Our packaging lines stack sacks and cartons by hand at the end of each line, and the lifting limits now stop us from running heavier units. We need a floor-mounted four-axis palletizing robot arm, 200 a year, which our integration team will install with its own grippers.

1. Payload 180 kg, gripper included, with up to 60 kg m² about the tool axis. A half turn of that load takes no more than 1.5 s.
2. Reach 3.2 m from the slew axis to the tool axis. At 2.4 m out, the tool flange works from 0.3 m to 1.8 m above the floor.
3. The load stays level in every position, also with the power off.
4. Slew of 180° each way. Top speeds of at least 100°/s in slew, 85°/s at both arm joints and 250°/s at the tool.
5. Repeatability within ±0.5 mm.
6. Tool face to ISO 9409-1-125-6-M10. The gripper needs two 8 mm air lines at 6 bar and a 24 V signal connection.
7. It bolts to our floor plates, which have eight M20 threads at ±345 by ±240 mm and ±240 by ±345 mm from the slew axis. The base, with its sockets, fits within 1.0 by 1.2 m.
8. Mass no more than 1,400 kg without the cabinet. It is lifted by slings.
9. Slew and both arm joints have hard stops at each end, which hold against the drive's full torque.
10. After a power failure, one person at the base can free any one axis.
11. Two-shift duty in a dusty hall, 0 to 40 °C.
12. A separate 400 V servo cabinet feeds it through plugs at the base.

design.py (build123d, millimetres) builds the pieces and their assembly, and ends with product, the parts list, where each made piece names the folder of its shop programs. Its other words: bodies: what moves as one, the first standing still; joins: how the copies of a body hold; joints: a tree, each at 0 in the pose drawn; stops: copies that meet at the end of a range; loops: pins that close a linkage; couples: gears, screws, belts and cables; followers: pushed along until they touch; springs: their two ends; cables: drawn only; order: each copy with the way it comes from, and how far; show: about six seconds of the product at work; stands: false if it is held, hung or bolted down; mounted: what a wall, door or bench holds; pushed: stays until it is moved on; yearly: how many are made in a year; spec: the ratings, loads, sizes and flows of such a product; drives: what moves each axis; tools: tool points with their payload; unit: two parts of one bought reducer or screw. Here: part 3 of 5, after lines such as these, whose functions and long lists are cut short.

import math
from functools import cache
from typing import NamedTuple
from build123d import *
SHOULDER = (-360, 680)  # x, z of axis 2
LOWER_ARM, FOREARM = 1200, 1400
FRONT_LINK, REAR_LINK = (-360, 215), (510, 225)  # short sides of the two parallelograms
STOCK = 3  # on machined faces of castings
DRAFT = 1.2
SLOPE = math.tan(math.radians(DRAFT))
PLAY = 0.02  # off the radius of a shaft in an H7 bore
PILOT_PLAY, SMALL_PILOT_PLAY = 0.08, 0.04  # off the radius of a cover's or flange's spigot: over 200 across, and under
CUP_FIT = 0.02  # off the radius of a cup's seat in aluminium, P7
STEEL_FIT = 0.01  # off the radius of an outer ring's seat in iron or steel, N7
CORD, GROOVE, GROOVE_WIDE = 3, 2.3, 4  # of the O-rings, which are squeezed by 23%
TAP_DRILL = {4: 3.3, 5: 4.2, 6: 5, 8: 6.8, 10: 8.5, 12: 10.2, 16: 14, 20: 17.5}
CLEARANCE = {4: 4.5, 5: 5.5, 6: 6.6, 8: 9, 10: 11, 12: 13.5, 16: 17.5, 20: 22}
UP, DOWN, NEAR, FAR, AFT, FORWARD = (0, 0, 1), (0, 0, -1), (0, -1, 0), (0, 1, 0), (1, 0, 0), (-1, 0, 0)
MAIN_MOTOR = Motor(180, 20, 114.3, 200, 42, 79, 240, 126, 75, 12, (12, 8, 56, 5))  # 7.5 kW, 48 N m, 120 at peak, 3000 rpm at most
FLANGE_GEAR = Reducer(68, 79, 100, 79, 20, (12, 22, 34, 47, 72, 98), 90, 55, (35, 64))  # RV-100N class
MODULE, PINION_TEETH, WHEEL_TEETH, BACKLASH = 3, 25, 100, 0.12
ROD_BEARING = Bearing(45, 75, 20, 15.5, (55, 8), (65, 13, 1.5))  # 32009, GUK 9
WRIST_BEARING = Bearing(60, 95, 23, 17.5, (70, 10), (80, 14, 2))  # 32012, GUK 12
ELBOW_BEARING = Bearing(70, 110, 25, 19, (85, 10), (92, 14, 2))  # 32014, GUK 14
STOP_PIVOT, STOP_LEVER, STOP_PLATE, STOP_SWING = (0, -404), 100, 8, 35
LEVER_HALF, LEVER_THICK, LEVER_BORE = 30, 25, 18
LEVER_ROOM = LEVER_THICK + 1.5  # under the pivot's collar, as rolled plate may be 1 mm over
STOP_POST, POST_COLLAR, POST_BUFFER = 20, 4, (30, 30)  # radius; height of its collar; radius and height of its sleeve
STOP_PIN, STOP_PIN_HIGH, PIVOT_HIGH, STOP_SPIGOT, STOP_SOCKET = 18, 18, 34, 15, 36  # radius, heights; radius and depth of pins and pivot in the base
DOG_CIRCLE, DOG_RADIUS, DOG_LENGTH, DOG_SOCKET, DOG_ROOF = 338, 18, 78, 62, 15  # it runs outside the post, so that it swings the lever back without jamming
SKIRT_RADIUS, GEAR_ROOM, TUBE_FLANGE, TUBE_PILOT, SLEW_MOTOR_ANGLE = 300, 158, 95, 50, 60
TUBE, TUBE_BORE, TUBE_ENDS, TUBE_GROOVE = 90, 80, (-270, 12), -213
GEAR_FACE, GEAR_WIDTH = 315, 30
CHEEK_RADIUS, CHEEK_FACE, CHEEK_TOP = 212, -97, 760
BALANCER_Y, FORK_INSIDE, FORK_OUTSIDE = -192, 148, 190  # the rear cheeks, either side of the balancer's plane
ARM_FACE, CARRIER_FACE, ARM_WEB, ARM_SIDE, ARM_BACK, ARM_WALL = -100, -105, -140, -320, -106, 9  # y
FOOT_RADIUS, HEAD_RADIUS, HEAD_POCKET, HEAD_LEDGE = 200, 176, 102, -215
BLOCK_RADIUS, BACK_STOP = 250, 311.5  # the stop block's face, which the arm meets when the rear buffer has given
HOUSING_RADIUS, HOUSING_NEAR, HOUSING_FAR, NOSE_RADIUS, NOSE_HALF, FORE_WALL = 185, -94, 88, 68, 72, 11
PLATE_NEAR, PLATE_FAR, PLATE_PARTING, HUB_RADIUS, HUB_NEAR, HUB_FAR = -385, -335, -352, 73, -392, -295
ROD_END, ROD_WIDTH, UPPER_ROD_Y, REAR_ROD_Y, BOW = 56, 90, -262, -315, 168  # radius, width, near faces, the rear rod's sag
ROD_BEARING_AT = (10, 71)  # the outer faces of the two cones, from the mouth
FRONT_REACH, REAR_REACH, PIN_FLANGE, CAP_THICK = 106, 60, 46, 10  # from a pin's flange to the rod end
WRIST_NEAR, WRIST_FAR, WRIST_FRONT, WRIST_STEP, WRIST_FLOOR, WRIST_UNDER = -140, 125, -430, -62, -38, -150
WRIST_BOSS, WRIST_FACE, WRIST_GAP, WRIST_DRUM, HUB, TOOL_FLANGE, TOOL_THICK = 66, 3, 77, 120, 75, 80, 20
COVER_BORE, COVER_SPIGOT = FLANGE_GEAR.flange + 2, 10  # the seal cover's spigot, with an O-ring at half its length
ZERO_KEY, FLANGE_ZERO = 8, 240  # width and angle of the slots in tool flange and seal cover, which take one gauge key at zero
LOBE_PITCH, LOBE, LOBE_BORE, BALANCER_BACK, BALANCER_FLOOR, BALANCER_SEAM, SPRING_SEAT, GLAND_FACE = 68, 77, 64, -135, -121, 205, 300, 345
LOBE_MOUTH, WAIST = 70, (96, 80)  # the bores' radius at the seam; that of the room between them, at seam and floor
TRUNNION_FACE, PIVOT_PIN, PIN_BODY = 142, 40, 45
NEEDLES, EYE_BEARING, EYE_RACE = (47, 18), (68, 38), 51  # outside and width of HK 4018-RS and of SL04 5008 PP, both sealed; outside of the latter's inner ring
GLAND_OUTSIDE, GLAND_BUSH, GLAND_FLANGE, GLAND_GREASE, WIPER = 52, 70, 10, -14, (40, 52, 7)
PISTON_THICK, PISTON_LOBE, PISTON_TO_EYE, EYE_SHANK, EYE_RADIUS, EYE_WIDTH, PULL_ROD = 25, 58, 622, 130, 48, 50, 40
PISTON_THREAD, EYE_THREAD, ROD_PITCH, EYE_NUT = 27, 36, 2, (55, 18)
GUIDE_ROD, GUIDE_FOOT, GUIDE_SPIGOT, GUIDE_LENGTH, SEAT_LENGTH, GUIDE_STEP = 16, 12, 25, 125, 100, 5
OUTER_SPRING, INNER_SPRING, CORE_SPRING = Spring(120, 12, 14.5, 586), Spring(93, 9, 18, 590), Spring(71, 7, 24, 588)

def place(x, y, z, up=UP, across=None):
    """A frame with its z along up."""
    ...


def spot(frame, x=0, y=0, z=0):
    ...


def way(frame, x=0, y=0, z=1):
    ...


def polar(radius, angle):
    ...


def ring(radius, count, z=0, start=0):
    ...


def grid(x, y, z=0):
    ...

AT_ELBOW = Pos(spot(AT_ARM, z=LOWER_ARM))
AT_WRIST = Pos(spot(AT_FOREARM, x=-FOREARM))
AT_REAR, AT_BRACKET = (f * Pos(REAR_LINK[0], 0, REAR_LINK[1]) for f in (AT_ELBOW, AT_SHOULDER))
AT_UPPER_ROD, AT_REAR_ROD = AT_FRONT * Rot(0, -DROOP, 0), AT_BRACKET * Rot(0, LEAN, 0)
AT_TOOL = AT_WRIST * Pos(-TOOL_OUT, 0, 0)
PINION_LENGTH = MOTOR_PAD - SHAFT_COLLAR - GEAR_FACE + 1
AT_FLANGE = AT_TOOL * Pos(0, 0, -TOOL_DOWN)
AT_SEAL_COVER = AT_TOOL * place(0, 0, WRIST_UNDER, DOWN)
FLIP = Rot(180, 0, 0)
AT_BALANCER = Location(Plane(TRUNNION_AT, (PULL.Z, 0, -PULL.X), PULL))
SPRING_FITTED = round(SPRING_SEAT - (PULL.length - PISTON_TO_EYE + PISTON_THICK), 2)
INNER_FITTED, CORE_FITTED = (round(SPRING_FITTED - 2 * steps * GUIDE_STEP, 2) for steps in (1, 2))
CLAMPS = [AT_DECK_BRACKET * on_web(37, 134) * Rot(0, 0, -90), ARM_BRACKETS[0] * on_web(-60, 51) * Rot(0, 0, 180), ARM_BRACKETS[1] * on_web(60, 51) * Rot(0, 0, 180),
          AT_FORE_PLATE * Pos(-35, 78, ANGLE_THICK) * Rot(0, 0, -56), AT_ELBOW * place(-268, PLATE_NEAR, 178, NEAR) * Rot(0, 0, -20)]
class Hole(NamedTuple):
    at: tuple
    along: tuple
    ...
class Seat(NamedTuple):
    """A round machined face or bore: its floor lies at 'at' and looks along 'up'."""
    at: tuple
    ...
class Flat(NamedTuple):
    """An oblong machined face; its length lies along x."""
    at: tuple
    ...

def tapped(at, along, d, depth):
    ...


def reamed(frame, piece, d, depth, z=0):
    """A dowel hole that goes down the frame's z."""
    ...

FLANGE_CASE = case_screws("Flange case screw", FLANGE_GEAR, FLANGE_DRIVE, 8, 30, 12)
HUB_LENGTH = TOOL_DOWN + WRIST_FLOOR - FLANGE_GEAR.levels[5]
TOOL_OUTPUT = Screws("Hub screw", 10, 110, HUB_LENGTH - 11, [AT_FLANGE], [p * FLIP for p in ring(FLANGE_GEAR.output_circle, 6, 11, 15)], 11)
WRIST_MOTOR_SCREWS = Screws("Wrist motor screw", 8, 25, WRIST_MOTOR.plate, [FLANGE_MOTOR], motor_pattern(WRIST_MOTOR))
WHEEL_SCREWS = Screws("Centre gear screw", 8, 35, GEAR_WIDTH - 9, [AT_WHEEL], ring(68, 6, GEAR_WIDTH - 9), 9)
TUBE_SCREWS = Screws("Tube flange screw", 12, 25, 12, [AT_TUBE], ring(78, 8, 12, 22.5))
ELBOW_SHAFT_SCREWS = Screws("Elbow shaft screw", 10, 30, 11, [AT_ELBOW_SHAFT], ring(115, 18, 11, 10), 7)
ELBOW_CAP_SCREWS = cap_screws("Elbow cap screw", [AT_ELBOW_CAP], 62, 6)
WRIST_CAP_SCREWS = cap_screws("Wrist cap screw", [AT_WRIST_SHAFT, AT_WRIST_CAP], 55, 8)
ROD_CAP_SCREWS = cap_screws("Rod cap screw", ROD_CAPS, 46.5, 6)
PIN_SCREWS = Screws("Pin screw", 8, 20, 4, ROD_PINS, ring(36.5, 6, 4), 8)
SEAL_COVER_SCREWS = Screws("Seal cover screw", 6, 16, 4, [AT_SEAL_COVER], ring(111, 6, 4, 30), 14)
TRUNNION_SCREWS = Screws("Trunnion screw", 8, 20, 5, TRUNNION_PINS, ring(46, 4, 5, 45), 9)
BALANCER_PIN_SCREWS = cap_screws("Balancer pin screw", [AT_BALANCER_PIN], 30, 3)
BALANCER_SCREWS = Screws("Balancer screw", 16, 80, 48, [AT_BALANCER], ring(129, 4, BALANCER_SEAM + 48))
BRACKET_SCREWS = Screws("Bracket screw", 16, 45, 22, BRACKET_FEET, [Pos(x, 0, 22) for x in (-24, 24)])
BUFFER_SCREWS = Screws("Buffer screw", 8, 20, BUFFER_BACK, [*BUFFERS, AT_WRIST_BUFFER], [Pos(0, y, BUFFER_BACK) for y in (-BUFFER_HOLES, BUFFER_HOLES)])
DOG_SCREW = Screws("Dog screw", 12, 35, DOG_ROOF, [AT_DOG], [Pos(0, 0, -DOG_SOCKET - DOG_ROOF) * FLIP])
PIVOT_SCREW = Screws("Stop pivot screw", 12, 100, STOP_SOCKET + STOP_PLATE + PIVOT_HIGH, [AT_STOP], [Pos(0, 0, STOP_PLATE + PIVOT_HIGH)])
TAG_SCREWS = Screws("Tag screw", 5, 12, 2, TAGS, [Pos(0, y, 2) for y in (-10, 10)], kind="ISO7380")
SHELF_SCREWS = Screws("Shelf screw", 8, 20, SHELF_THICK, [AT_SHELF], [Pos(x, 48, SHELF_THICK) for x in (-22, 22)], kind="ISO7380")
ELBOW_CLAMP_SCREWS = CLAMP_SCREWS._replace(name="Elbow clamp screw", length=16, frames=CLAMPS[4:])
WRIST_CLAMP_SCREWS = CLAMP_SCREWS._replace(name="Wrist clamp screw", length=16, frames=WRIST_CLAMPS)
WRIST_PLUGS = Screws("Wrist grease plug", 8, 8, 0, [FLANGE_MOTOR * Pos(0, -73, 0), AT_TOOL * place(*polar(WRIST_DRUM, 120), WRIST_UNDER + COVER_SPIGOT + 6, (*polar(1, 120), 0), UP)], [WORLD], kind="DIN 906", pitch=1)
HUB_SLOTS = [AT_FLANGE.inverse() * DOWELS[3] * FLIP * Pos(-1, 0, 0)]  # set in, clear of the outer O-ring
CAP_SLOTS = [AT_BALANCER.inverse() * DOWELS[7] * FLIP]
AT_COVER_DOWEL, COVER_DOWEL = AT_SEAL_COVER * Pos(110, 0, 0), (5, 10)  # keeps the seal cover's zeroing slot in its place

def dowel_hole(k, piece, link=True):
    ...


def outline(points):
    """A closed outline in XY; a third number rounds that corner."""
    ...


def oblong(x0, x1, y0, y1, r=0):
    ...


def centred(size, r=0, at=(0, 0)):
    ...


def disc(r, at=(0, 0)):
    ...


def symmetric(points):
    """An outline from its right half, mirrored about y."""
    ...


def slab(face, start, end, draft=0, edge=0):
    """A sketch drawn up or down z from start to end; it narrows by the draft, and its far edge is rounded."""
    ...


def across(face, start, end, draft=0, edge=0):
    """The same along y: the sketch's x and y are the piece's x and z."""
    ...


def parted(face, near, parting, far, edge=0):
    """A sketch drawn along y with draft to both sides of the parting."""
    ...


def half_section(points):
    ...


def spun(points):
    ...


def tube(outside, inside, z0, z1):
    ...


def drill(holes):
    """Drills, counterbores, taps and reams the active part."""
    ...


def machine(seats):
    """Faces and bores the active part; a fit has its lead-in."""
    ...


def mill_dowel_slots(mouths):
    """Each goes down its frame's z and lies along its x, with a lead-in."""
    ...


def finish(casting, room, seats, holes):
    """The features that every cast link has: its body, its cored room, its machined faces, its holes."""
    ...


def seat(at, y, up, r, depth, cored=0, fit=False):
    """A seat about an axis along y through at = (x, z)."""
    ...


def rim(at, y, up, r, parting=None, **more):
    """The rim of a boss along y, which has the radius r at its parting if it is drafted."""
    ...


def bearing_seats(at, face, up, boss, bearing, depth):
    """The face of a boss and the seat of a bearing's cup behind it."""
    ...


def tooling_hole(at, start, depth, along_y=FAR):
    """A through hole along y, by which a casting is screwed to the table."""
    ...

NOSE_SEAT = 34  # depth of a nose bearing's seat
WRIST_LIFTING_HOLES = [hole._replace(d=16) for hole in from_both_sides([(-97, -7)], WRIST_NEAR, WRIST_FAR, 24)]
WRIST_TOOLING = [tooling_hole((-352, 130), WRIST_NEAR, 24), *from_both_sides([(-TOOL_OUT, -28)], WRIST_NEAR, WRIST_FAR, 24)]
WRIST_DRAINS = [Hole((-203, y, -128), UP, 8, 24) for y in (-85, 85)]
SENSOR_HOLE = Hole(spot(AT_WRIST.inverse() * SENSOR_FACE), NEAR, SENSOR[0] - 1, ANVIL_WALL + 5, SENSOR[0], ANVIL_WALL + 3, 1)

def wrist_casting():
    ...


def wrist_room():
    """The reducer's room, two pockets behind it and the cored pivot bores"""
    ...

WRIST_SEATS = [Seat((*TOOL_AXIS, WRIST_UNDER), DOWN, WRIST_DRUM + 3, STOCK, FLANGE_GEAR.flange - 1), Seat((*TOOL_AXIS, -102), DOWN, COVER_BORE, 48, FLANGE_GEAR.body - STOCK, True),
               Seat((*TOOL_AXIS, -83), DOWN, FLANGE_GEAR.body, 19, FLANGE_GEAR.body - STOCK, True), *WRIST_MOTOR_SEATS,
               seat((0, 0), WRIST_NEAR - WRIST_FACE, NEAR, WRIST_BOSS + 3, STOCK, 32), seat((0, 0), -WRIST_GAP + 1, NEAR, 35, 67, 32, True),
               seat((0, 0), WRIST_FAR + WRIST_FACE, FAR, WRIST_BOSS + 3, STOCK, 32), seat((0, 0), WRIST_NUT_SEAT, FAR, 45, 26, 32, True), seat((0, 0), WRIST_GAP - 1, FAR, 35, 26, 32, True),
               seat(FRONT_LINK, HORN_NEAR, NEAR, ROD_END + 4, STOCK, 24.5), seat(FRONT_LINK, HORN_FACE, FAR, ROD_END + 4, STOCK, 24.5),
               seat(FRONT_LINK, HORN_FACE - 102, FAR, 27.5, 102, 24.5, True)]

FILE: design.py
WRIST_HOLES = [*FLANGE_CASE.tapped(AT_WRIST), *SEAL_COVER_SCREWS.tapped(AT_WRIST), *WRIST_MOTOR_SCREWS.tapped(AT_WRIST), *WRIST_PLUGS.tapped(AT_WRIST, through=24), *WRIST_CAP_SCREWS.tapped(AT_WRIST),
               *PIN_SCREWS.tapped(AT_WRIST, 1), *TAG_SCREWS.tapped(AT_WRIST), *SHELF_SCREWS.tapped(AT_WRIST, through=20), *WRIST_CLAMP_SCREWS.tapped(AT_WRIST, 1),
               reamed(AT_COVER_DOWEL, AT_WRIST, COVER_DOWEL[0], COVER_DOWEL[1] / 2 + 1), *BUFFER_SCREWS.tapped(AT_WRIST, 4), SENSOR_HOLE, *WRIST_LIFTING_HOLES, *WRIST_TOOLING, *WRIST_DRAINS]


def make_wrist_housing():
    with BuildPart() as wrist:
        finish(wrist_casting(), wrist_room(), WRIST_SEATS, WRIST_HOLES)
    return wrist.part


# ---------------------------------------------------------------- elbow plate
PLATE_OUTLINE = [(-385, 178, 12), (-30, -48, 20), (62, -30, 20), (237, 92, 400), (400, 166, 300), (505, 176, 12), (492, 268, 12), (300, 180, 400), (60, 146, 500), (-235, 205, 300), (-345, 262, 12)]
PLATE_RIB = (44, HUB_FAR - 1)  # width and crest of the rib on the far side, which takes the upper rod's sideways pull
PLATE_WINDOW = [(-150, 136, 8), (-28, 62, 14), (125, 102, 8)]
FRONT_BOSS_Y = (UPPER_ROD_Y - FRONT_REACH, UPPER_ROD_Y - 4)
REAR_BOSS_Y = (HUB_NEAR, REAR_ROD_Y - 4)
PLATE_TOOLING = [tooling_hole(at, PLATE_NEAR, 52) for at in ((-135, 152), (190, 118), (400, 198))]
HUB_BOSS, FRONT_BOSS, REAR_BOSS = HUB_RADIUS + 1, ROD_END + 2, ROD_END + 3  # radii at the parting
PIN_RECESS = PIN_FLANGE + 2
HUB_SEATS = (43, 37)  # depths of the two bearing seats, near and far

@cache
def plate_casting():
    with BuildPart() as plate:
        add(parted(outline(PLATE_OUTLINE), PLATE_NEAR + 12, PLATE_PARTING, PLATE_FAR, 6))
        for end in (PLATE_NEAR, PLATE_FAR + 1):
            add(across(outline(PLATE_WINDOW), PLATE_PARTING, end, -DRAFT), mode=Mode.SUBTRACT)
        add(across(Rot(0, 0, math.degrees(math.atan2(*FRONT_LINK[::-1]))) * oblong(0, math.hypot(*FRONT_LINK), -PLATE_RIB[0] / 2, PLATE_RIB[0] / 2, 10), PLATE_FAR - 2, PLATE_RIB[1], 2, 6))
        add(across(outline([(-305, 165, 8), (-45, 10, 8), (-32, 34, 8), (-293, 189, 8)]), PLATE_NEAR + 14, PLATE_NEAR, 8, 4))  # ribs
        add(across(outline([(45, 2, 8), (230, 104, 300), (470, 200, 8), (462, 222, 8), (222, 128, 300), (34, 26, 8)]), PLATE_NEAR + 14, PLATE_NEAR, 8, 4))
        add(AT_ELBOW.inverse() * CLAMPS[4] * slab(centred((80, 40), 10), -14, 0, 8))
        add(parted(disc(HUB_BOSS), HUB_NEAR - STOCK, PLATE_PARTING, HUB_FAR + STOCK))
        add(parted(disc(FRONT_BOSS, FRONT_LINK), FRONT_BOSS_Y[0] - STOCK, PLATE_PARTING, FRONT_BOSS_Y[1] + STOCK))
        add(parted(disc(REAR_BOSS, REAR_LINK), REAR_BOSS_Y[0], PLATE_PARTING, REAR_BOSS_Y[1] + STOCK, 3))
    return plate.part


def pin_core(at, near, far):
    return across(disc(24.5, at), near - 40, far + 40)


@cache
def plate_room():
    return [across(disc(ELBOW_BEARING.outside / 2 - 5), HUB_NEAR - 40, HUB_FAR + 40), pin_core(FRONT_LINK, *FRONT_BOSS_Y), pin_core(REAR_LINK, *REAR_BOSS_Y)]


def sunk_pin_seats(at):
    """A rod pin whose flange lies in a counterbore of the near face."""
    flange, face = REAR_ROD_Y - REAR_REACH, REAR_BOSS_Y[1]
    return [seat(at, flange, NEAR, PIN_RECESS, flange - REAR_BOSS_Y[0], 24.5), seat(at, face + STOCK + 1, NEAR, 27.5, face + STOCK + 1 - flange, 24.5, True), seat(at, face, FAR, ROD_END + 8, STOCK, 24.5)]


def sunk_pin_rims(at, boss, parting):
    return [rim(at, REAR_BOSS_Y[0], NEAR, PIN_RECESS, inside=True), rim(at, REAR_BOSS_Y[1], FAR, boss, parting)]


PLATE_SEATS = [*bearing_seats((0, 0), HUB_NEAR, NEAR, HUB_RADIUS, ELBOW_BEARING, HUB_SEATS[0]), *bearing_seats((0, 0), HUB_FAR, FAR, HUB_RADIUS, ELBOW_BEARING, HUB_SEATS[1]),
               seat(FRONT_LINK, FRONT_BOSS_Y[0], NEAR, ROD_END + 4, 7, 24.5), seat(FRONT_LINK, FRONT_BOSS_Y[1], FAR, ROD_END + 4, STOCK, 24.5),
               seat(FRONT_LINK, FRONT_BOSS_Y[1] + 0.5, NEAR, 27.5, FRONT_BOSS_Y[1] + 0.5 - FRONT_BOSS_Y[0], 24.5, True), *sunk_pin_seats(REAR_LINK)]
PLATE_RIMS = [*(rim((0, 0), y, up, HUB_BOSS, PLATE_PARTING) for y, up in ((HUB_NEAR, NEAR), (HUB_FAR, FAR))), *sunk_pin_rims(REAR_LINK, REAR_BOSS, PLATE_PARTING),
              rim(FRONT_LINK, FRONT_BOSS_Y[0], NEAR, FRONT_BOSS, PLATE_PARTING, free=(45, 262)), rim(FRONT_LINK, FRONT_BOSS_Y[1], FAR, FRONT_BOSS, PLATE_PARTING)]
PLATE_HOLES = [*ELBOW_CAP_SCREWS.tapped(AT_ELBOW), *PIN_SCREWS.tapped(AT_ELBOW, 0, 2), *ELBOW_CLAMP_SCREWS.tapped(AT_ELBOW), *PLATE_TOOLING]


def make_elbow_plate():
    with BuildPart() as plate:
        finish(plate_casting(), plate_room(), PLATE_SEATS, PLATE_HOLES)
    return plate.part


# ---------------------------------------------------------------- rods
UPPER_ROD_ENDS, REAR_ROD_ENDS = [(0, 0), (-FOREARM, 0)], [(0, LOWER_ARM), (0, 0)]
UPPER_ROD_HOLES_AT, UPPER_ROD_POCKETS = (295, 585, 875, 1165), [(200, 275), (315, 565), (605, 855), (895, 1145), (1185, 1275)]
ROD_EYE = ROD_END + 0.5  # at the parting
UPPER_ROD_BAR = (35, -12)  # top and underside, from the line of the pins
REAR_ROD_HOLES_AT, REAR_ROD_POCKETS = (0.14, 0.47, 0.89), [(0.18, 0.43), (0.51, 0.85)]  # shares of the bow's length
ROD_SEATS_DEEP = (ROD_BEARING_AT[0] + ROD_BEARING.width, ROD_WIDTH - ROD_BEARING_AT[1] + ROD_BEARING.width)  # from the pin's side, from the cap's


def rod_eyes(ends, near):
    return [s for at in ends for s in parted(disc(ROD_EYE, at), near - STOCK, near + ROD_WIDTH / 2, near + ROD_WIDTH + STOCK)]


def rod_rims(ends, near):
    return [rim(at, y, up, ROD_EYE, near + ROD_WIDTH / 2) for at in ends for y, up in ((near, NEAR), (near + ROD_WIDTH, FAR))]


def rod_room(ends, near):
    return [across(disc(ROD_BEARING.outside / 2 - 5, at), near - 40, near + ROD_WIDTH + 40) for at in ends]


def rod_seats(at, near, pin_from):
    deep = ROD_SEATS_DEEP if pin_from == NEAR else ROD_SEATS_DEEP[::-1]
    return bearing_seats(at, near, NEAR, ROD_END, ROD_BEARING, deep[0]) + bearing_seats(at, near + ROD_WIDTH, FAR, ROD_END, ROD_BEARING, deep[1])


@cache
def upper_rod_casting():
    middle, half = UPPER_ROD_Y + ROD_WIDTH / 2, 30
    with BuildPart() as rod:
        top, under = UPPER_ROD_BAR
        side = [(-20, 46), (-130, top, 300), (130 - FOREARM, top, 300), (20 - FOREARM, 46), (20 - FOREARM, -34), (170 - FOREARM, under, 300), (-130, under, 300), (-20, -40)]
        add(parted(outline(side), middle - half, middle, middle + half, 4))
        add(rod_eyes(UPPER_ROD_ENDS, UPPER_ROD_Y))
        for s0, s1 in UPPER_ROD_POCKETS:
            add(across(oblong(-s1, -s0, under + 10, top - 10, 10), middle - half - 1, middle - 12, 8, 4), mode=Mode.SUBTRACT)
        add(across(oblong(62 - FOREARM, -62, under + 8, top - 8, 12), middle + half + 1, middle, 8, 4), mode=Mode.SUBTRACT)
    return rod.part


UPPER_ROD_SEATS = rod_seats(UPPER_ROD_ENDS[0], UPPER_ROD_Y, NEAR) + rod_seats(UPPER_ROD_ENDS[1], UPPER_ROD_Y, FAR)
UPPER_ROD_TOOLING = [tooling_hole((-s, sum(UPPER_ROD_BAR) / 2), UPPER_ROD_Y + 15, 34) for s in UPPER_ROD_HOLES_AT]
UPPER_ROD_HOLES = [*ROD_CAP_SCREWS.tapped(AT_UPPER_ROD, 0, 1), *UPPER_ROD_TOOLING]


def make_upper_rod():
    with BuildPart() as rod:
        finish(upper_rod_casting(), rod_room(UPPER_ROD_ENDS, UPPER_ROD_Y), UPPER_ROD_SEATS, UPPER_ROD_HOLES)
    return rod.part


BOW_RADIUS = (BOW**2 + LOWER_ARM**2 / 4) / (2 * BOW)
BOW_ANGLE = math.degrees(math.asin(LOWER_ARM / 2 / BOW_RADIUS))


def on_bow(share, out=0):
    x, z = polar(BOW_RADIUS + out, BOW_ANGLE * (2 * share - 1))
    return x + BOW - BOW_RADIUS, z + LOWER_ARM / 2


def bow_band(start, end, half, y):
    """A band along the rear rod's bow, with round ends, in the plane at y."""
    with BuildSketch() as band:
        SlotArc(Edge.make_three_point_arc(*(on_bow(share) for share in (start, (start + end) / 2, end))), 2 * half)
    return Plane.XZ.offset(-y) * band.face()


@cache
def rear_rod_casting():
    middle, half = REAR_ROD_Y + ROD_WIDTH / 2, 41
    lean = half * SLOPE
    bar = outline([(-36, 0), (lean - 36, -half, 6), (36 - lean, -half, 6), (36, 0), (36 - lean, half, 6), (lean - 36, half, 6)])
    centre = Pos(BOW - BOW_RADIUS, middle, LOWER_ARM / 2)
    with BuildPart() as rod:
        revolve(centre * Rot(0, BOW_ANGLE, 0) * Pos(BOW_RADIUS, 0) * bar, Axis(centre.position, NEAR), 2 * BOW_ANGLE)
        add(rod_eyes(REAR_ROD_ENDS, REAR_ROD_Y))
        for start, end in REAR_ROD_POCKETS:
            loft([bow_band(start, end, 25, middle - half - 1), bow_band(start, end, 20, middle - 18)], ruled=True, mode=Mode.SUBTRACT)
        loft([bow_band(0.068, 0.932, 25, middle + half + 1), bow_band(0.068, 0.932, 20, middle)], ruled=True, mode=Mode.SUBTRACT)
    return rod.part


REAR_ROD_SEATS = [s for at in REAR_ROD_ENDS for s in rod_seats(at, REAR_ROD_Y, NEAR)]
REAR_ROD_TOOLING = [tooling_hole(on_bow(share), REAR_ROD_Y + 4, 44) for share in REAR_ROD_HOLES_AT]
REAR_ROD_HOLES = [*ROD_CAP_SCREWS.tapped(AT_REAR_ROD, 2, 3), *REAR_ROD_TOOLING]


def make_rear_rod():
    with BuildPart() as rod:
        finish(rear_rod_casting(), rod_room(REAR_ROD_ENDS, REAR_ROD_Y), REAR_ROD_SEATS, REAR_ROD_HOLES)
    return rod.part


# ---------------------------------------------------------------- brackets of the rear rod, about its pin
BRACKET_FOOT = CHEEK_TOP - SHOULDER[1] - REAR_LINK[1]
BRACKET_LEG = [(44, BRACKET_FOOT - STOCK), (168, BRACKET_FOOT - STOCK), (162, -50, 120), (90, 50, 90), (0, 56, 10), (-44, -30, 10), (40, -118, 20)]
BRACKET_RECESS = [(60, BRACKET_FOOT + 22, 3), (156, BRACKET_FOOT + 22, 3), (150, -54, 100), (84, 37, 20), (56, 39, 5), (64, -22, 40), (20, -72, 6)]
BRACKET_BOSS = 60  # radius at the parting
FAR_BOSS_FACE, TAIL = REAR_ROD_Y + ROD_WIDTH + CAP_THICK + 3, 20  # the far bracket's boss; radius of the pin's tail


def bracket_y(side):
    """Inner face, outer face and parting of a bracket's leg; side is -1 for the near one."""
    return BALANCER_Y + side * FORK_INSIDE, BALANCER_Y + side * FORK_OUTSIDE, BALANCER_Y + side * (FORK_INSIDE + 8)


@cache
def bracket_casting(side):
    inner, outer, parting = bracket_y(side)
    ends = (REAR_BOSS_Y[0], REAR_BOSS_Y[1] + STOCK) if side < 0 else (FAR_BOSS_FACE - STOCK, outer + 4)
    with BuildPart() as bracket:
        add(parted(outline(BRACKET_LEG), inner, parting, outer, 2.5))
        add(parted(disc(BRACKET_BOSS), ends[0], parting, ends[1], 3 if side < 0 else 2))
    return bracket.part


def bracket_room(side):
    _, outer, parting = bracket_y(side)
    tail_core = place(0, FAR_BOSS_FACE, 0, FAR) * spun([(0, -40), (TAIL - STOCK, -40), (TAIL - STOCK, 48), (42, 62, 10), (42, 260), (0, 260)])
    return [across(outline(BRACKET_RECESS), outer + side * 30, parting + side * 2), pin_core((0, 0), *REAR_BOSS_Y) if side < 0 else tail_core]


def bracket_seats(side):
    foot = Flat((106, BALANCER_Y + side * (FORK_INSIDE + FORK_OUTSIDE) / 2, BRACKET_FOOT), DOWN, 140, 48, STOCK)
    if side < 0:
        return [foot, *sunk_pin_seats((0, 0))]
    return [foot, seat((0, 0), FAR_BOSS_FACE, NEAR, 63, STOCK), seat((0, 0), FAR_BOSS_FACE + 54, NEAR, TAIL, 54, TAIL - STOCK, True)]


def bracket_rims(side):
    parting = bracket_y(side)[2]
    return sunk_pin_rims((0, 0), BRACKET_BOSS, parting) if side < 0 else [rim((0, 0), FAR_BOSS_FACE, NEAR, BRACKET_BOSS, parting)]


def bracket_holes(side):
    """The rim has a hole for the driver over each of the foot's holes."""
    heads = BRACKET_SCREWS.seen_from(AT_BRACKET, [side > 0])
    feet = [Hole(spot(p, z=z), along_, CLEARANCE[16], depth) for p in heads for z, along_, depth in ((-BRACKET_SCREWS.grip, UP, 26), (180, DOWN, 125))]
    near = [*PIN_SCREWS.tapped(AT_BRACKET, 3), dowel_hole(5, AT_BRACKET)] if side < 0 else []
    return feet + near


def make_near_bracket():
    with BuildPart() as bracket:
        finish(bracket_casting(-1), bracket_room(-1), bracket_seats(-1), bracket_holes(-1))
    return bracket.part


def make_far_bracket():
    with BuildPart() as bracket:
        finish(bracket_casting(1), bracket_room(1), bracket_seats(1), bracket_holes(1))
    return bracket.part


# ---------------------------------------------------------------- balancer housing
LOBES = [(p.position.X, p.position.Y) for p in grid(LOBE_PITCH, LOBE_PITCH)]
GLAND_BOSS, GLAND_TAPER = 44, 6
GLAND_PORT = place(0, GLAND_BOSS - (GLAND_FACE + GLAND_GREASE + 1.4 - SPRING_SEAT) * math.tan(math.radians(GLAND_TAPER)), GLAND_FACE + GLAND_GREASE + 1.4, (0, *polar(1, GLAND_TAPER)))  # on the far side


def clover(lobe, middle):
    with BuildSketch() as sketch:
        Circle(middle)
        with Locations(LOBES):
            Circle(lobe)
    return sketch.face()


def spring_room(mouth, floor):
    """Four bores and the room between them, which narrow from the mouth to the floor, with a core print before them."""
    with BuildPart() as room:
        add(slab(clover(LOBE_MOUTH, WAIST[0]), mouth, mouth + math.copysign(60, mouth - floor)))
        add([Pos(at) * spun([(0, floor), (LOBE_BORE, floor), (LOBE_MOUTH, mouth), (0, mouth)]) for at in LOBES])
        add(spun([(0, floor), (WAIST[1], floor), (WAIST[0], mouth), (0, mouth)]))
    return room.part


def lug_sketch(k):
    return Rot(0, 0, 90 * k) * outline([(96, -22), (148, -18, 17), (148, 18, 17), (96, 22)])


@cache
def balancer_body_casting():
    mouth = BALANCER_SEAM + STOCK
    with BuildPart() as body:
        add([slab(disc(LOBE, at), mouth, BALANCER_BACK, 1.05, 20) for at in LOBES])
        add(slab(disc(110), mouth, BALANCER_BACK + 2, 1.05, 16))
        add([slab(lug_sketch(k), mouth, mouth - 52, DRAFT, 8) for k in range(4)])
        add(across(disc(36), -TRUNNION_FACE - STOCK, TRUNNION_FACE + STOCK))
    return body.part


def balancer_body_room():
    return [spring_room(BALANCER_SEAM + STOCK, BALANCER_FLOOR)]


BALANCER_BODY_SEATS = [Seat((0, 0, BALANCER_SEAM), UP, 178, STOCK, 70),
                       *(s for up in (NEAR, FAR) for s in (seat((0, 0), up[1] * TRUNNION_FACE, up, 39, STOCK), seat((0, 0), up[1] * (TRUNNION_FACE - NEEDLES[1] - 2), up, NEEDLES[0] / 2 - STEEL_FIT, NEEDLES[1] + 2, fit=True)))]
BODY_BREATHERS = [tapped(spot(p), UP, 12, 20) for p in grid(39, 39, BALANCER_BACK)]  # jack screws in them push the eye out to its pin
GUIDE_ROD_FEET = [Hole((*at, BALANCER_BACK), UP, GUIDE_FOOT, BALANCER_FLOOR - BALANCER_BACK + 2, reamed=True) for at in LOBES]
BALANCER_BODY_HOLES = [*BALANCER_SCREWS.tapped(), *BODY_BREATHERS, *GUIDE_ROD_FEET, *(dowel_hole(k, AT_BALANCER, False) for k in (6, 7))]


def make_balancer_body():
    with BuildPart() as body:
        finish(balancer_body_casting(), balancer_body_room(), BALANCER_BODY_SEATS, BALANCER_BODY_HOLES)
    return body.part


@cache
def balancer_cap_casting():
    mouth = BALANCER_SEAM - STOCK
    with BuildPart() as cap:
        add([slab(disc(LOBE, at), mouth, SPRING_SEAT + 20, DRAFT, 30) for at in LOBES])
        add([slab(disc(LOBE + 1, at), mouth, BALANCER_SEAM + 32, DRAFT) for at in LOBES])  # rim
        add([slab(disc(26, at), SPRING_SEAT + 18, SPRING_SEAT + 26, 8, 3) for at in LOBES])  # over the guide rods
        add(slab(disc(92), mouth, SPRING_SEAT + 14, DRAFT))
        add([slab(lug_sketch(k), mouth, BALANCER_SEAM + BALANCER_SCREWS.grip + 2, DRAFT, 3) for k in range(4)])
        add(slab(disc(GLAND_BOSS), SPRING_SEAT, GLAND_FACE + STOCK, GLAND_TAPER))
    return cap.part


def balancer_cap_room():
    with BuildPart() as room:
        add(spring_room(BALANCER_SEAM - STOCK, SPRING_SEAT - STOCK))
        add(slab(disc(33), GLAND_FACE - GLAND_BUSH - 2, SPRING_SEAT + 1), mode=Mode.SUBTRACT)
        add(slab(disc(GLAND_OUTSIDE / 2 - STOCK), BALANCER_SEAM, GLAND_FACE + 40))
    return [room.part]


SPRING_FACES = [Seat((*at, SPRING_SEAT), DOWN, OUTER_SPRING.outside / 2 + 1, STOCK) for at in LOBES]
BALANCER_CAP_SEATS = [Seat((0, 0, BALANCER_SEAM), DOWN, 178, STOCK, 70), Seat((0, 0, GLAND_FACE), UP, GLAND_BOSS, STOCK, GLAND_OUTSIDE / 2 - STOCK),
                      Seat((0, 0, GLAND_FACE - GLAND_BUSH - 3), UP, GLAND_OUTSIDE / 2, GLAND_BUSH + 3, GLAND_OUTSIDE / 2 - STOCK, True),
                      *(Seat(spot(p), UP, 13, 2) for p in BALANCER_SCREWS.pattern), *SPRING_FACES]
CAP_BREATHERS = [Hole(spot(p), DOWN, 8, 26) for p in ring(56, 4, SPRING_SEAT + 20)]
BALANCER_CAP_HOLES = [*BALANCER_SCREWS.clear(), dowel_hole(6, AT_BALANCER), *(Hole((*at, SPRING_SEAT), UP, GUIDE_ROD, 11, reamed=True) for at in LOBES),
                      Hole(spot(GLAND_PORT), way(GLAND_PORT, z=-1), TAP_DRILL[8], 18, 8, 13), *CAP_BREATHERS]


def make_balancer_cap():
    with BuildPart() as cap:
        finish(balancer_cap_casting(), balancer_cap_room(), BALANCER_CAP_SEATS, BALANCER_CAP_HOLES)
        mill_dowel_slots(CAP_SLOTS)
    return cap.part


# ================================================================ turned pieces
class Turned(NamedTuple):
    """Outside and bore from the bottom up, as (radius, z); a third number is a chamfer."""
    outer: list
    bore: list = ()
    grooves: list = ()  # radius, from, to
    threads: list = ()  # diameter, pitch, tip, end
    holes: list = ()
    grease: list = ()  # a pair of grooves: radius outside, radius inside, from, to

    def chain(self, inside=False):
        points = (self.bore or [(0, self.outer[0][1]), (0, self.outer[-1][1])]) if inside else self.outer
        out = 100 if inside else -100
        line = [Vector(points[0][0] + out, points[0][1]), *(Vector(p[0], p[1]) for p in points), Vector(points[-1][0] + out, points[-1][1])]
        chain = []
        for p, before, here, after in zip(points, line, line[1:], line[2:]):
            chain += [here + (other - here).normalized() * p[2] for other in (before, after)] if len(p) > 2 else [here]
        return [(round(v.X, 4), round(v.Y, 4)) for v in chain]


def turn(piece, mode=Mode.ADD):
    """Revolves the section in the active part, then grooves and drills it."""
    revolve(half_section(piece.chain() + piece.chain(True)[::-1]), Axis.Z, mode=mode)
    for r, z0, z1 in piece.grooves:
        add(tube(r + 10, r, z0, z1), mode=Mode.SUBTRACT)
    for outside, inside, z0, z1 in piece.grease:
        add([tube(outside + 3, outside, z0, z1), tube(inside, inside - 3, z0, z1)], mode=Mode.SUBTRACT)
    if piece.holes:
        drill(piece.holes)


JOURNAL = -0.01  # g6, on the radius: the cones slide on, and the nut clamps them and their spacer against the shoulder
MOTOR_JOURNAL = 0.005  # k6
THREAD_UNDER = 0.02  # off the radius of a thread that a cone slides over
CONE_SHORT = 0.5  # a cone is this much shorter than its bearing
BUSH_PRESS, BUSH_CLOSING = 0.04, 0.03  # on a bush's radius: it is turned over its seat, and its bore by what that closes it


def through_nut(bearing):
    """From a nut's seat to the end of its shaft: two full threads and a chamfer stand through."""
    return bearing.nut[1] + 2 * bearing.nut[2] + 1.5


def cone_spacer(bearing, span, belly=5):
    """It is ground to the length that gives its pair of cones their preload; a belly centres it in the housing."""
    r, length = bearing.bore / 2, span - 2 * (bearing.width - CONE_SHORT)
    middle = [(r + 5, 4), (r + belly, 10), (r + belly, length - 10), (r + 5, length - 4)] if belly > 5 else []
    return Turned([(r + 5, 0, 0.5), *middle, (r + 5, length, 0.5)], [(r + 0.1, 0, belly / 5), (r + 0.1, length, belly / 5)])


def rod_pin(reach, tail=0):
    body, journal, nut = ROD_BEARING.seal[0] / 2 - PLAY, ROD_BEARING.bore / 2, reach + ROD_BEARING_AT[1]
    end, shoulder = -nut - through_nut(ROD_BEARING), -reach - ROD_BEARING_AT[0]
    tip = [(TAIL - PLAY, end - tail, 1), (TAIL - PLAY, end)] if tail else []
    outer = [*tip, (journal - THREAD_UNDER, end, 1.2), (journal - THREAD_UNDER, -nut + 4), (journal + JOURNAL, -nut + 4), (journal + JOURNAL, shoulder), (body, shoulder, 1), (body, 0), (PIN_FLANGE, 0, 0.5), (PIN_FLANGE, 12, 1)]
    return Turned(outer, grooves=[(journal - 1.3, 1 - nut, 4 - nut)], threads=[(ROD_BEARING.bore, ROD_BEARING.nut[2], end, 1 - nut)], holes=PIN_SCREWS.clear())


def cap(radius, spigot, screws, bore=()):
    """It goes on with liquid gasket, over bearings that are packed with grease."""
    return Turned([(spigot - PLAY, -2, 0.4), (spigot - PLAY, 0), (radius, 0, 0.3), (radius, CAP_THICK, 1.2)], bore, holes=screws.clear())


def recess(radius, deep):
    """The room in a cap for the end of a shaft."""
    return [(radius, -2, 0.5), (radius, deep), (0, deep), (0, CAP_THICK)]


def bush(outside, flange, thick, length, bore):
    press, bore = outside / 2 + BUSH_PRESS, bore + BUSH_CLOSING
    return Turned([(press, -length, 0.8), (press, 0), (flange, 0), (flange, thick, 0.3)], [(bore, -length, 0.5), (bore, thick, 0.8)])


def stop_stud(body):
    """A stud of the slew stop, whose spigot stands through the plate in the base."""
    tip, hole = 1 - STOP_PLATE - STOP_SOCKET, CLEARANCE[PIVOT_SCREW.d] / 2
    return Turned([(STOP_SPIGOT - PLAY, tip, 1), (STOP_SPIGOT - PLAY, 0), *body], [(hole, tip), (hole, body[-1][1])])


FRONT_PIN, REAR_PIN, BRACKET_PIN = rod_pin(FRONT_REACH), rod_pin(REAR_REACH), rod_pin(REAR_REACH, 60)
ROD_CAP = cap(ROD_END - 1, ROD_BEARING.outside / 2 - CUP_FIT, ROD_CAP_SCREWS, recess(25, 2))
TAIL_SEAL = (2 * TAIL, 55, 7)
SEAL_CAP = cap(ROD_END + 4, ROD_BEARING.outside / 2 - CUP_FIT, ROD_CAP_SCREWS, [(TAIL + 4.5, -2), (TAIL + 4.5, 2.5), (TAIL_SEAL[1] / 2, 2.5), (TAIL_SEAL[1] / 2, CAP_THICK, 0.5)])
ELBOW_CAP = cap(HUB_RADIUS - 3, ELBOW_BEARING.outside / 2 - CUP_FIT, ELBOW_CAP_SCREWS, recess(38, 4))
WRIST_CAP = cap(WRIST_BOSS - 2, 45, WRIST_CAP_SCREWS)

NOSE_BEARING_AT = NOSE_HALF - NOSE_SEAT + WRIST_BEARING.width  # the outer face of a nose bearing, from the middle
WRIST_SPACER = 44
HUB_BEARING_AT = (HUB_SEATS[1] - ELBOW_BEARING.width, HUB_FAR - HUB_NEAR - HUB_SEATS[0] + ELBOW_BEARING.width)  # from the hub's far face
NIPPLE_AT, TRUNNION_JOURNAL, EYE_JOURNAL = 19, PIVOT_PIN / 2 - 0.005, PIVOT_PIN / 2 + JOURNAL  # h6 and g6


def wrist_shaft_section():
    shoulder, nut = WRIST_NEAR - WRIST_FACE + NOSE_BEARING_AT, WRIST_NEAR - WRIST_FACE - NOSE_BEARING_AT - WRIST_SPACER
    journal, land, end = WRIST_BEARING.bore / 2, WRIST_BEARING.seal[0] / 2 - PLAY, nut - through_nut(WRIST_BEARING)
    outer = [(journal - THREAD_UNDER, end, 1.5), (journal - THREAD_UNDER, nut + 5), (journal + JOURNAL, nut + 5), (journal + JOURNAL, shoulder), (land, shoulder, 1), (land, 0), (WRIST_BOSS - 2, 0, 0.3), (WRIST_BOSS - 2, CAP_THICK, 1.2)]
    return Turned(outer, grooves=[(journal - 1.6, nut + 1, nut + 5)], threads=[(WRIST_BEARING.bore, WRIST_BEARING.nut[2], end, nut + 1)], holes=WRIST_CAP_SCREWS.clear())


def elbow_shaft_section():
    shoulder, nut = (HEAD_LEDGE - HUB_FAR + z for z in HUB_BEARING_AT)
    journal, land, end = ELBOW_BEARING.bore / 2, ELBOW_BEARING.seal[0] / 2, nut + through_nut(ELBOW_BEARING)
    flange = [(HEAD_POCKET - PILOT_PLAY, -6, 1), (HEAD_POCKET - PILOT_PLAY, 0), (128, 0, 0.5), (128, 18, 1), (92, 18), (88, 30), (62, 40), (48, 70)]
    stub = [(land, 70), (land, shoulder, 1), (journal + JOURNAL, shoulder), (journal + JOURNAL, nut - 5), (journal - THREAD_UNDER, nut - 5), (journal - THREAD_UNDER, end, 1.5)]
    cored = [(74, -6), (64, 8), (34, 22), (20, 50), (20, end)]
    return Turned(flange + stub, cored, grooves=[(journal - 1.6, nut - 5, nut - 1)], threads=[(ELBOW_BEARING.bore, ELBOW_BEARING.nut[2], end, nut - 1)], holes=ELBOW_SHAFT_SCREWS.clear())


def trunnion_pin_section():
    """The needles run on its hardened and ground journal; grease from the nipple goes through it, and back through them to their seal."""
    thrust = TRUNNION_FACE + 0.2 - (FORK_OUTSIDE - 2)
    tip = thrust - NEEDLES[1] - 1
    outer = [(TRUNNION_JOURNAL, tip, 1), (TRUNNION_JOURNAL, thrust), (30 - PLAY, thrust, 1), (30 - PLAY, 0), (60, 0, 0.3), (60, 14, 2.5), (20, 14), (18, NIPPLE_AT)]
    return Turned(outer, holes=[*TRUNNION_SCREWS.clear(), Hole((0, 0, NIPPLE_AT), DOWN, TAP_DRILL[8], 40, 8, 13), Hole((0, 0, tip), UP, TAP_DRILL[8], 46)])


def balancer_pin_section():
    """It slides by hand, with fitting paste, through the eye's bearing into the far boss; the inner ring floats on the journal, as the trunnions set the balancer sideways."""
    shoulder, end = ARM_SIDE + 2 - BALANCER_Y + EYE_BEARING[1] / 2, PIVOT_PIN / 2 - PLAY
    step = shoulder - EYE_BEARING[1] - 1
    outer = [(end, -204, 1.5), (end, step), (EYE_JOURNAL, step), (EYE_JOURNAL, shoulder), (PIN_BODY / 2 - PLAY, shoulder, 0.3), (PIN_BODY / 2 - PLAY, 0), (38, 0, 0.3), (38, CAP_THICK, 1.2)]
    return Turned(outer, holes=BALANCER_PIN_SCREWS.clear())


def balancer_rod_section():
    """It is tightened into the piston by its flats, to 80 kN; the eye is lined up, and then locked by its nut."""
    rod, stud, tip, neck = PULL_ROD / 2 - 0.03, PISTON_THREAD / 2, EYE_THREAD / 2, EYE_NUT_AT - 5
    end = EYE_NUT_AT + EYE_NUT[1] + 44
    outer = [(stud, 0, 1.5), (stud, PISTON_THICK), (rod, PISTON_THICK, 0.5), (rod, neck, 1), (tip, neck), (tip, end, 1.5)]
    return Turned(outer, grooves=[(stud - 1.6, PISTON_THICK - 4, PISTON_THICK), (tip - 1.6, neck, neck + 4)], threads=[(PISTON_THREAD, ROD_PITCH, 0, PISTON_THICK - 4), (EYE_THREAD, ROD_PITCH, end, neck + 4)])


def gland_section():
    """Grease from the nipple goes round it and through to the rod; its flange holds the wiper."""
    plain, floor = bush(GLAND_OUTSIDE, 32, GLAND_FLANGE, GLAND_BUSH, PULL_ROD / 2), GLAND_FLANGE - WIPER[2]
    return plain._replace(bore=[plain.bore[0], (plain.bore[0][0], floor, 0.5), (WIPER[1] / 2, floor), (WIPER[1] / 2, GLAND_FLANGE, 0.5)],
                          grease=[(GLAND_OUTSIDE / 2 - 1.2, PULL_ROD / 2 + 1.2, GLAND_GREASE - 2, GLAND_GREASE + 2)],
                          holes=[Hole((x * GLAND_OUTSIDE / 2, 0, GLAND_GREASE), (-x, 0, 0), 3, 8) for x in (-1, 1)])


def spring_nose(length, under=()):
    """Each of its three steps centres one spring and carries the next; it slides on a guide rod."""
    flange, step, nose = (s.outside / 2 - s.wire - 1 for s in (OUTER_SPRING, INNER_SPRING, CORE_SPRING))
    outer = [*under, (flange, 0, 0.5), (flange, GUIDE_STEP, 1), (step, GUIDE_STEP), (step, 2 * GUIDE_STEP, 1), (nose, 2 * GUIDE_STEP), (nose, length, 4)]
    return Turned(outer, [(GUIDE_ROD / 2, outer[0][1], 1), (GUIDE_ROD / 2, length, 1)])


# Off its pin, the rod draws back until this nut lands on the gland, so that the springs are caged and the cap's screws carry nothing
EYE_NUT_AT = PISTON_TO_EYE - EYE_SHANK - EYE_NUT[1]
ROD_FLATS = [Flat((0, side[1] * 18, PISTON_THICK + 30), side, PULL_ROD, 20, 2) for side in (NEAR, FAR)]
WRIST_SHAFT, ELBOW_SHAFT, TRUNNION_PIN = wrist_shaft_section(), elbow_shaft_section(), trunnion_pin_section()
WRIST_SLEEVE = Turned([(WRIST_BEARING.seal[0] / 2 - PLAY, 0, 1), (WRIST_BEARING.seal[0] / 2 - PLAY, WRIST_SPACER, 0.5)],
                      [(WRIST_BEARING.bore / 2 + 0.03, 0, 0.5), (WRIST_BEARING.bore / 2 + 0.03, WRIST_SPACER, 0.5)])
BALANCER_PIN = balancer_pin_section()
BALANCER_ROD = balancer_rod_section()
GLAND = gland_section()
GUIDE_PRESS = 0.018  # s6, on the radius
GUIDE_PLAY = 0.2  # off the radius: the acetal guides close as they are pressed in and as they warm, and all four slide at once
GUIDE_ROD_SECTION = Turned([(GUIDE_FOOT / 2 + GUIDE_PRESS, BALANCER_BACK, 0.6), (GUIDE_FOOT / 2 + GUIDE_PRESS, BALANCER_FLOOR), (GUIDE_ROD / 2 - GUIDE_PLAY, BALANCER_FLOOR, 0.3), (GUIDE_ROD / 2 - GUIDE_PLAY, SPRING_SEAT + 8, 1.5)])
SPRING_GUIDE = spring_nose(GUIDE_LENGTH, [(GUIDE_SPIGOT / 2 + 0.045, 1 - PISTON_THICK, 0.8), (GUIDE_SPIGOT / 2 + 0.045, 0)])
SPRING_CENTRE = spring_nose(SEAT_LENGTH)
ROD_SPACER = cone_spacer(ROD_BEARING, ROD_BEARING_AT[1] - ROD_BEARING_AT[0])
ELBOW_SPACER = cone_spacer(ELBOW_BEARING, HUB_BEARING_AT[1] - HUB_BEARING_AT[0])
NOSE_SPACER = cone_spacer(WRIST_BEARING, 2 * NOSE_BEARING_AT, 10.5)

TUBE_SEAT = 20
CABLE_TUBE = Turned([(TUBE / 2 - 0.05, TUBE_ENDS[0], 1), (TUBE / 2 - 0.05, -185), (TUBE / 2 + 1, -184), (TUBE / 2 + 1, -TUBE_SEAT), (TUBE / 2 + 0.05, -TUBE_SEAT), (TUBE / 2 + 0.05, TUBE_ENDS[1], 0.6)],
                    [(TUBE_BORE / 2, z) for z in TUBE_ENDS], grooves=[(TUBE / 2 + 0.1 - GROOVE, TUBE_GROOVE - GROOVE_WIDE / 2, TUBE_GROOVE + GROOVE_WIDE / 2)])

TUBE_COLLAR = Turned([(TUBE_PILOT - PLAY - SMALL_PILOT_PLAY, -TUBE_SEAT, 0.8), (TUBE_PILOT - PLAY - SMALL_PILOT_PLAY, 0), (TUBE_FLANGE, 0, 0.3), (TUBE_FLANGE, 12, 1.5)], [(TUBE / 2, -TUBE_SEAT, 0.6), (TUBE / 2, 12, 0.5)], holes=TUBE_SCREWS.clear())
WHEEL_BORE = 54
PINION_TIP, WHEEL_TIP = MODULE * (PINION_TEETH + 2) / 2, MODULE * (WHEEL_TEETH + 2) / 2
PINION_FACE = GEAR_WIDTH + 2
PINION = Turned([(PINION_TIP, 0), (PINION_TIP, PINION_FACE), (32, PINION_FACE), (32, PINION_LENGTH, 1)], [(MAIN_MOTOR.shaft / 2, 0, 0.5), (MAIN_MOTOR.shaft / 2, PINION_LENGTH, 0.8)])
CENTRE_GEAR_PULLERS = [Hole(spot(p), DOWN, 8, GEAR_WIDTH + 1) for p in ring(110, 3, GEAR_WIDTH)]
CENTRE_GEAR = Turned([(WHEEL_TIP, 0), (WHEEL_TIP, GEAR_WIDTH)], [(WHEEL_BORE, 0, 0.8), (WHEEL_BORE, GEAR_WIDTH, 0.8)], holes=[*WHEEL_SCREWS.clear(), *CENTRE_GEAR_PULLERS])
PINION_WASHER = Turned([(27, -10, 1), (27, 0, 0.3)], [(13.5, -10), (6.75, -3.25), (6.75, 0)])

TOOL_CIRCLE, TOOL_RECESS = 62.5, 40  # ISO 9409-1-125-6-M10
HUB_SEAL = (2 * HUB, 170, 12)
FLUTE, FLUTE_END, FLUTES = 12, 45, [polar(HUB + 4, 45 + 60 * k) for k in range(6)]  # between the hub's screws
OUTPUT_HUB = Turned([(HUB - 4, TOOL_THICK, 0.5), (HUB - 3, 32), (HUB - 1.5, 33), (HUB, 46), (HUB, HUB_LENGTH + 5, 1.5)],
                    [(TOOL_RECESS, TOOL_THICK, 0.8), (TOOL_RECESS, TOOL_THICK + 6), (0, TOOL_THICK + 6), (0, HUB_LENGTH), (FLANGE_GEAR.carrier, HUB_LENGTH), (FLANGE_GEAR.carrier, HUB_LENGTH + 5, 0.8)],
                    holes=[*(Hole(spot(p, z=11 - TOOL_THICK), UP, CLEARANCE[10], HUB_LENGTH - TOOL_THICK + 1) for p in TOOL_OUTPUT.pattern), dowel_hole(4, AT_FLANGE, False)])
TOOL_PLATE = Turned([(TOOL_FLANGE, 0, 1), (TOOL_FLANGE, TOOL_THICK, 1), (TOOL_RECESS - PLAY, TOOL_THICK), (TOOL_RECESS - PLAY, TOOL_THICK + 5, 0.8)], [(TOOL_RECESS, 0, 0.8), (TOOL_RECESS, 8), (0, 8), (0, TOOL_THICK + 5)],
                    holes=[*TOOL_OUTPUT.clear(depth=TOOL_THICK + 1), *(tapped(spot(p), UP, 10, TOOL_THICK + 4) for p in ring(TOOL_CIRCLE, 6)), Hole((*polar(TOOL_CIRCLE, 30), 0), UP, 10, 12, reamed=True), dowel_hole(4, AT_FLANGE)])
SEAL_COVER = Turned([(COVER_BORE - PILOT_PLAY, -COVER_SPIGOT, 0.8), (COVER_BORE - PILOT_PLAY, 0), (WRIST_DRUM, 0, 0.3), (WRIST_DRUM, 4), (HUB + 6, 36)],
                    [(HUB_SEAL[1] / 2, -COVER_SPIGOT, 0.8), (HUB_SEAL[1] / 2, 8), (HUB + 1.5, 8), (HUB + 1.5, 36)],
                    grooves=[(COVER_BORE - GROOVE, -(COVER_SPIGOT + GROOVE_WIDE) / 2, -(COVER_SPIGOT - GROOVE_WIDE) / 2)], holes=SEAL_COVER_SCREWS.clear())
COVER_RING = COVER_BORE - 1
COVER_DOWEL_HOLE = reamed(AT_COVER_DOWEL * FLIP, AT_SEAL_COVER, COVER_DOWEL[0], COVER_DOWEL[1] / 2 + 1)
# Each zeroing slot: where the cutter's middle enters and ends on its floor, and its depth
FLANGE_SLOT = ((*polar(TOOL_FLANGE + ZERO_KEY, FLANGE_ZERO), TOOL_THICK), (*polar(TOOL_FLANGE - 1, FLANGE_ZERO), TOOL_THICK), TOOL_THICK)
COVER_SLOT = (*(spot(AT_SEAL_COVER.inverse() * AT_TOOL, *polar(r, FLANGE_ZERO), WRIST_UNDER - 26) for r in (WRIST_DRUM - 16, HUB - 2)), 10)
DOG = Turned([(DOG_RADIUS - PLAY, -DOG_SOCKET, 1), (DOG_RADIUS - PLAY, DOG_LENGTH, 2)], holes=DOG_SCREW.tapped())
POST = Turned([(STOP_POST + 0.035, 1 - LEVER_THICK, 1), (STOP_POST + 0.035, 0), (LEVER_HALF - 2, 0, 0.3), (LEVER_HALF - 2, POST_COLLAR, 0.5), (STOP_POST, POST_COLLAR), (STOP_POST, POST_COLLAR + POST_BUFFER[1], 2)])
STOP_PIVOT_BUSH = stop_stud([(LEVER_BORE - 0.04, 0, 0.3), (LEVER_BORE - 0.04, LEVER_ROOM), (LEVER_HALF - 3, LEVER_ROOM, 0.3), (LEVER_HALF - 3, PIVOT_HIGH, 1)])
STOP_PIN_SECTION = stop_stud([(STOP_PIN, 0, 0.3), (STOP_PIN, STOP_PIN_HIGH, 1)])


def turned(piece):
    with BuildPart() as part:
        turn(piece)
    return part.part


def make_front_pin():
    return turned(FRONT_PIN)


def make_rear_pin():
    return turned(REAR_PIN)


def make_bracket_pin():
    return turned(BRACKET_PIN)


def make_rod_cap():
    return turned(ROD_CAP)


def make_seal_cap():
    return turned(SEAL_CAP)


def make_elbow_cap():
    return turned(ELBOW_CAP)


def make_wrist_cap():
    return turned(WRIST_CAP)


def make_wrist_shaft():
    return turned(WRIST_SHAFT)


def make_wrist_sleeve():
    return turned(WRIST_SLEEVE)


def make_elbow_shaft():
    return turned(ELBOW_SHAFT)


def make_trunnion_pin():
    return turned(TRUNNION_PIN)


def make_balancer_pin():
    return turned(BALANCER_PIN)


def make_gland_bush():
    return turned(GLAND)


def make_balancer_rod():
    with BuildPart() as rod:
        turn(BALANCER_ROD)
        machine(ROD_FLATS)
    return rod.part


def make_guide_rod():
    return turned(GUIDE_ROD_SECTION)


def make_spring_guide():
    return turned(SPRING_GUIDE)


def make_spring_seat():
    return turned(SPRING_CENTRE)


def make_rod_spacer():
    return turned(ROD_SPACER)


def make_elbow_spacer():
    return turned(ELBOW_SPACER)


def make_wrist_spacer():
    return turned(NOSE_SPACER)


def make_cable_tube():
    return turned(CABLE_TUBE)


def make_tube_flange():
    return turned(TUBE_COLLAR)


def make_pinion_washer():
    return turned(PINION_WASHER)


def make_output_hub():
    with BuildPart() as hub:
        turn(OUTPUT_HUB)
        add([slab(disc(FLUTE, at), TOOL_THICK, FLUTE_END) for at in FLUTES], mode=Mode.SUBTRACT)
        mill_dowel_slots(HUB_SLOTS)
    return hub.part


def zero_slot(start, end):
    with BuildSketch(mode=Mode.PRIVATE) as slot:
        SlotArc(Edge.make_line(start[:2], end[:2]), ZERO_KEY)
    return slot.face()


def make_tool_flange():
    start, end, deep = FLANGE_SLOT
    slot = zero_slot(start, end)
    with BuildPart() as flange:
        turn(TOOL_PLATE)
        add(slab(slot, end[2], end[2] - deep), mode=Mode.SUBTRACT)
    return flange.part


def make_seal_cover():
    start, end, deep = COVER_SLOT
    slot = zero_slot(start, end)
    with BuildPart() as seal_cover:
        turn(SEAL_COVER)
        add(slab(slot, end[2], end[2] + deep), mode=Mode.SUBTRACT)
        drill([COVER_DOWEL_HOLE])
    return seal_cover.part


def make_stop_dog():
    return turned(DOG)


def make_stop_post():
    return turned(POST)


def make_stop_pivot():
    return turned(STOP_PIVOT_BUSH)


def make_stop_pin():
    return turned(STOP_PIN_SECTION)


def tooth_gaps(teeth, first, width):
    """The gaps of an involute gear, 20 degrees; a gap lies at the angle 'first'."""
    pitch = MODULE * teeth / 2
    base, root = pitch * math.cos(math.radians(20)), pitch - 1.25 * MODULE
    involute = lambda r: math.tan(math.acos(base / r)) - math.acos(base / r)
    half = lambda r: math.degrees((math.pi * MODULE / 2 + BACKLASH) / (2 * pitch) + involute(r) - involute(pitch))
    low, high = max(base, root), pitch + MODULE + 0.5
    radii = [low + (high - low) * (k / 5) ** 1.5 for k in range(6)]
    flanks = [Edge.make_spline([Vector(polar(r, side * half(r))) for r in radii]) for side in (1, -1)]
    foot = [polar(low, half(low)), *([polar(root, half(low)), polar(root, -half(low))] if low > root else []), polar(low, -half(low))]
    gap = Face(Wire([*flanks, Edge.make_line(flanks[0] @ 1, flanks[1] @ 1), *(Edge.make_line(p, q) for p, q in zip(foot, foot[1:]))]))
    return [Rot(0, 0, first + 360 * k / teeth) * slab(gap, -1, width + 1) for k in range(teeth)]


def keyway(motor, z0, z1):
    """DIN 6885, in a hub."""
    wide, high, _, deep = motor.key
    return slab(oblong(0, motor.shaft / 2 + high - deep + 0.3, -wide / 2, wide / 2), z0, z1)


def make_slew_pinion():
    with BuildPart() as pinion:
        turn(PINION)
        add([*tooth_gaps(PINION_TEETH, 90, PINION_FACE), keyway(MAIN_MOTOR, 0, PINION_LENGTH)], mode=Mode.SUBTRACT)
    return pinion.part


def make_centre_gear():
    with BuildPart() as gear:
        turn(CENTRE_GEAR)
        add(tooth_gaps(WHEEL_TEETH, 180 / WHEEL_TEETH, GEAR_WIDTH), mode=Mode.SUBTRACT)
    return gear.part


def coil(spring, fitted):
    with BuildPart() as part:
        add(tube(spring.outside / 2, spring.outside / 2 - spring.wire, 0, fitted))
    return part.part


def make_balancer_spring():
    return coil(OUTER_SPRING, SPRING_FITTED)


def make_inner_spring():
    return coil(INNER_SPRING, INNER_FITTED)


def make_core_spring():
    return coil(CORE_SPRING, CORE_FITTED)


# ================================================================ flame-cut pieces
EYE_HALF = [(26, -EYE_SHANK, 0), (26, -68, 30), (EYE_RADIUS, -34, 20), (EYE_RADIUS, EYE_RADIUS, EYE_RADIUS)]
EYE_NIPPLE = -6  # its grease goes into the groove round the bearing
EYE_RING = EYE_BEARING[1] - 1  # width of the outer ring
EYE_SEATS = [seat((0, 0), EYE_RING / 2, NEAR, EYE_BEARING[0] / 2 - STEEL_FIT, (EYE_WIDTH + EYE_RING) / 2, fit=True), seat((0, 0), EYE_RING / 2 - 1, FAR, EYE_BEARING[0] / 2 - 3, (EYE_WIDTH - EYE_RING) / 2 + 1)]
EYE_HOLES = [Hole((0, 0, -EYE_SHANK), UP, EYE_THREAD - ROD_PITCH, 56, EYE_THREAD, 50, ROD_PITCH), tapped((EYE_RADIUS, 0, EYE_NIPPLE), FORWARD, 8, 18)]


def make_rod_eye():
    with BuildPart() as eye:
        add(across(symmetric(EYE_HALF), -EYE_WIDTH / 2, EYE_WIDTH / 2))
        machine(EYE_SEATS)
        drill(EYE_HOLES)
    return eye.part


STOP_BLOCK_OUTLINE = [(*polar(232, 283), 3), (*polar(273, 287), 6), (*polar(270, BACK_STOP), 3), (*polar(232, BACK_STOP), 3), (*polar(233, 298), 150)]
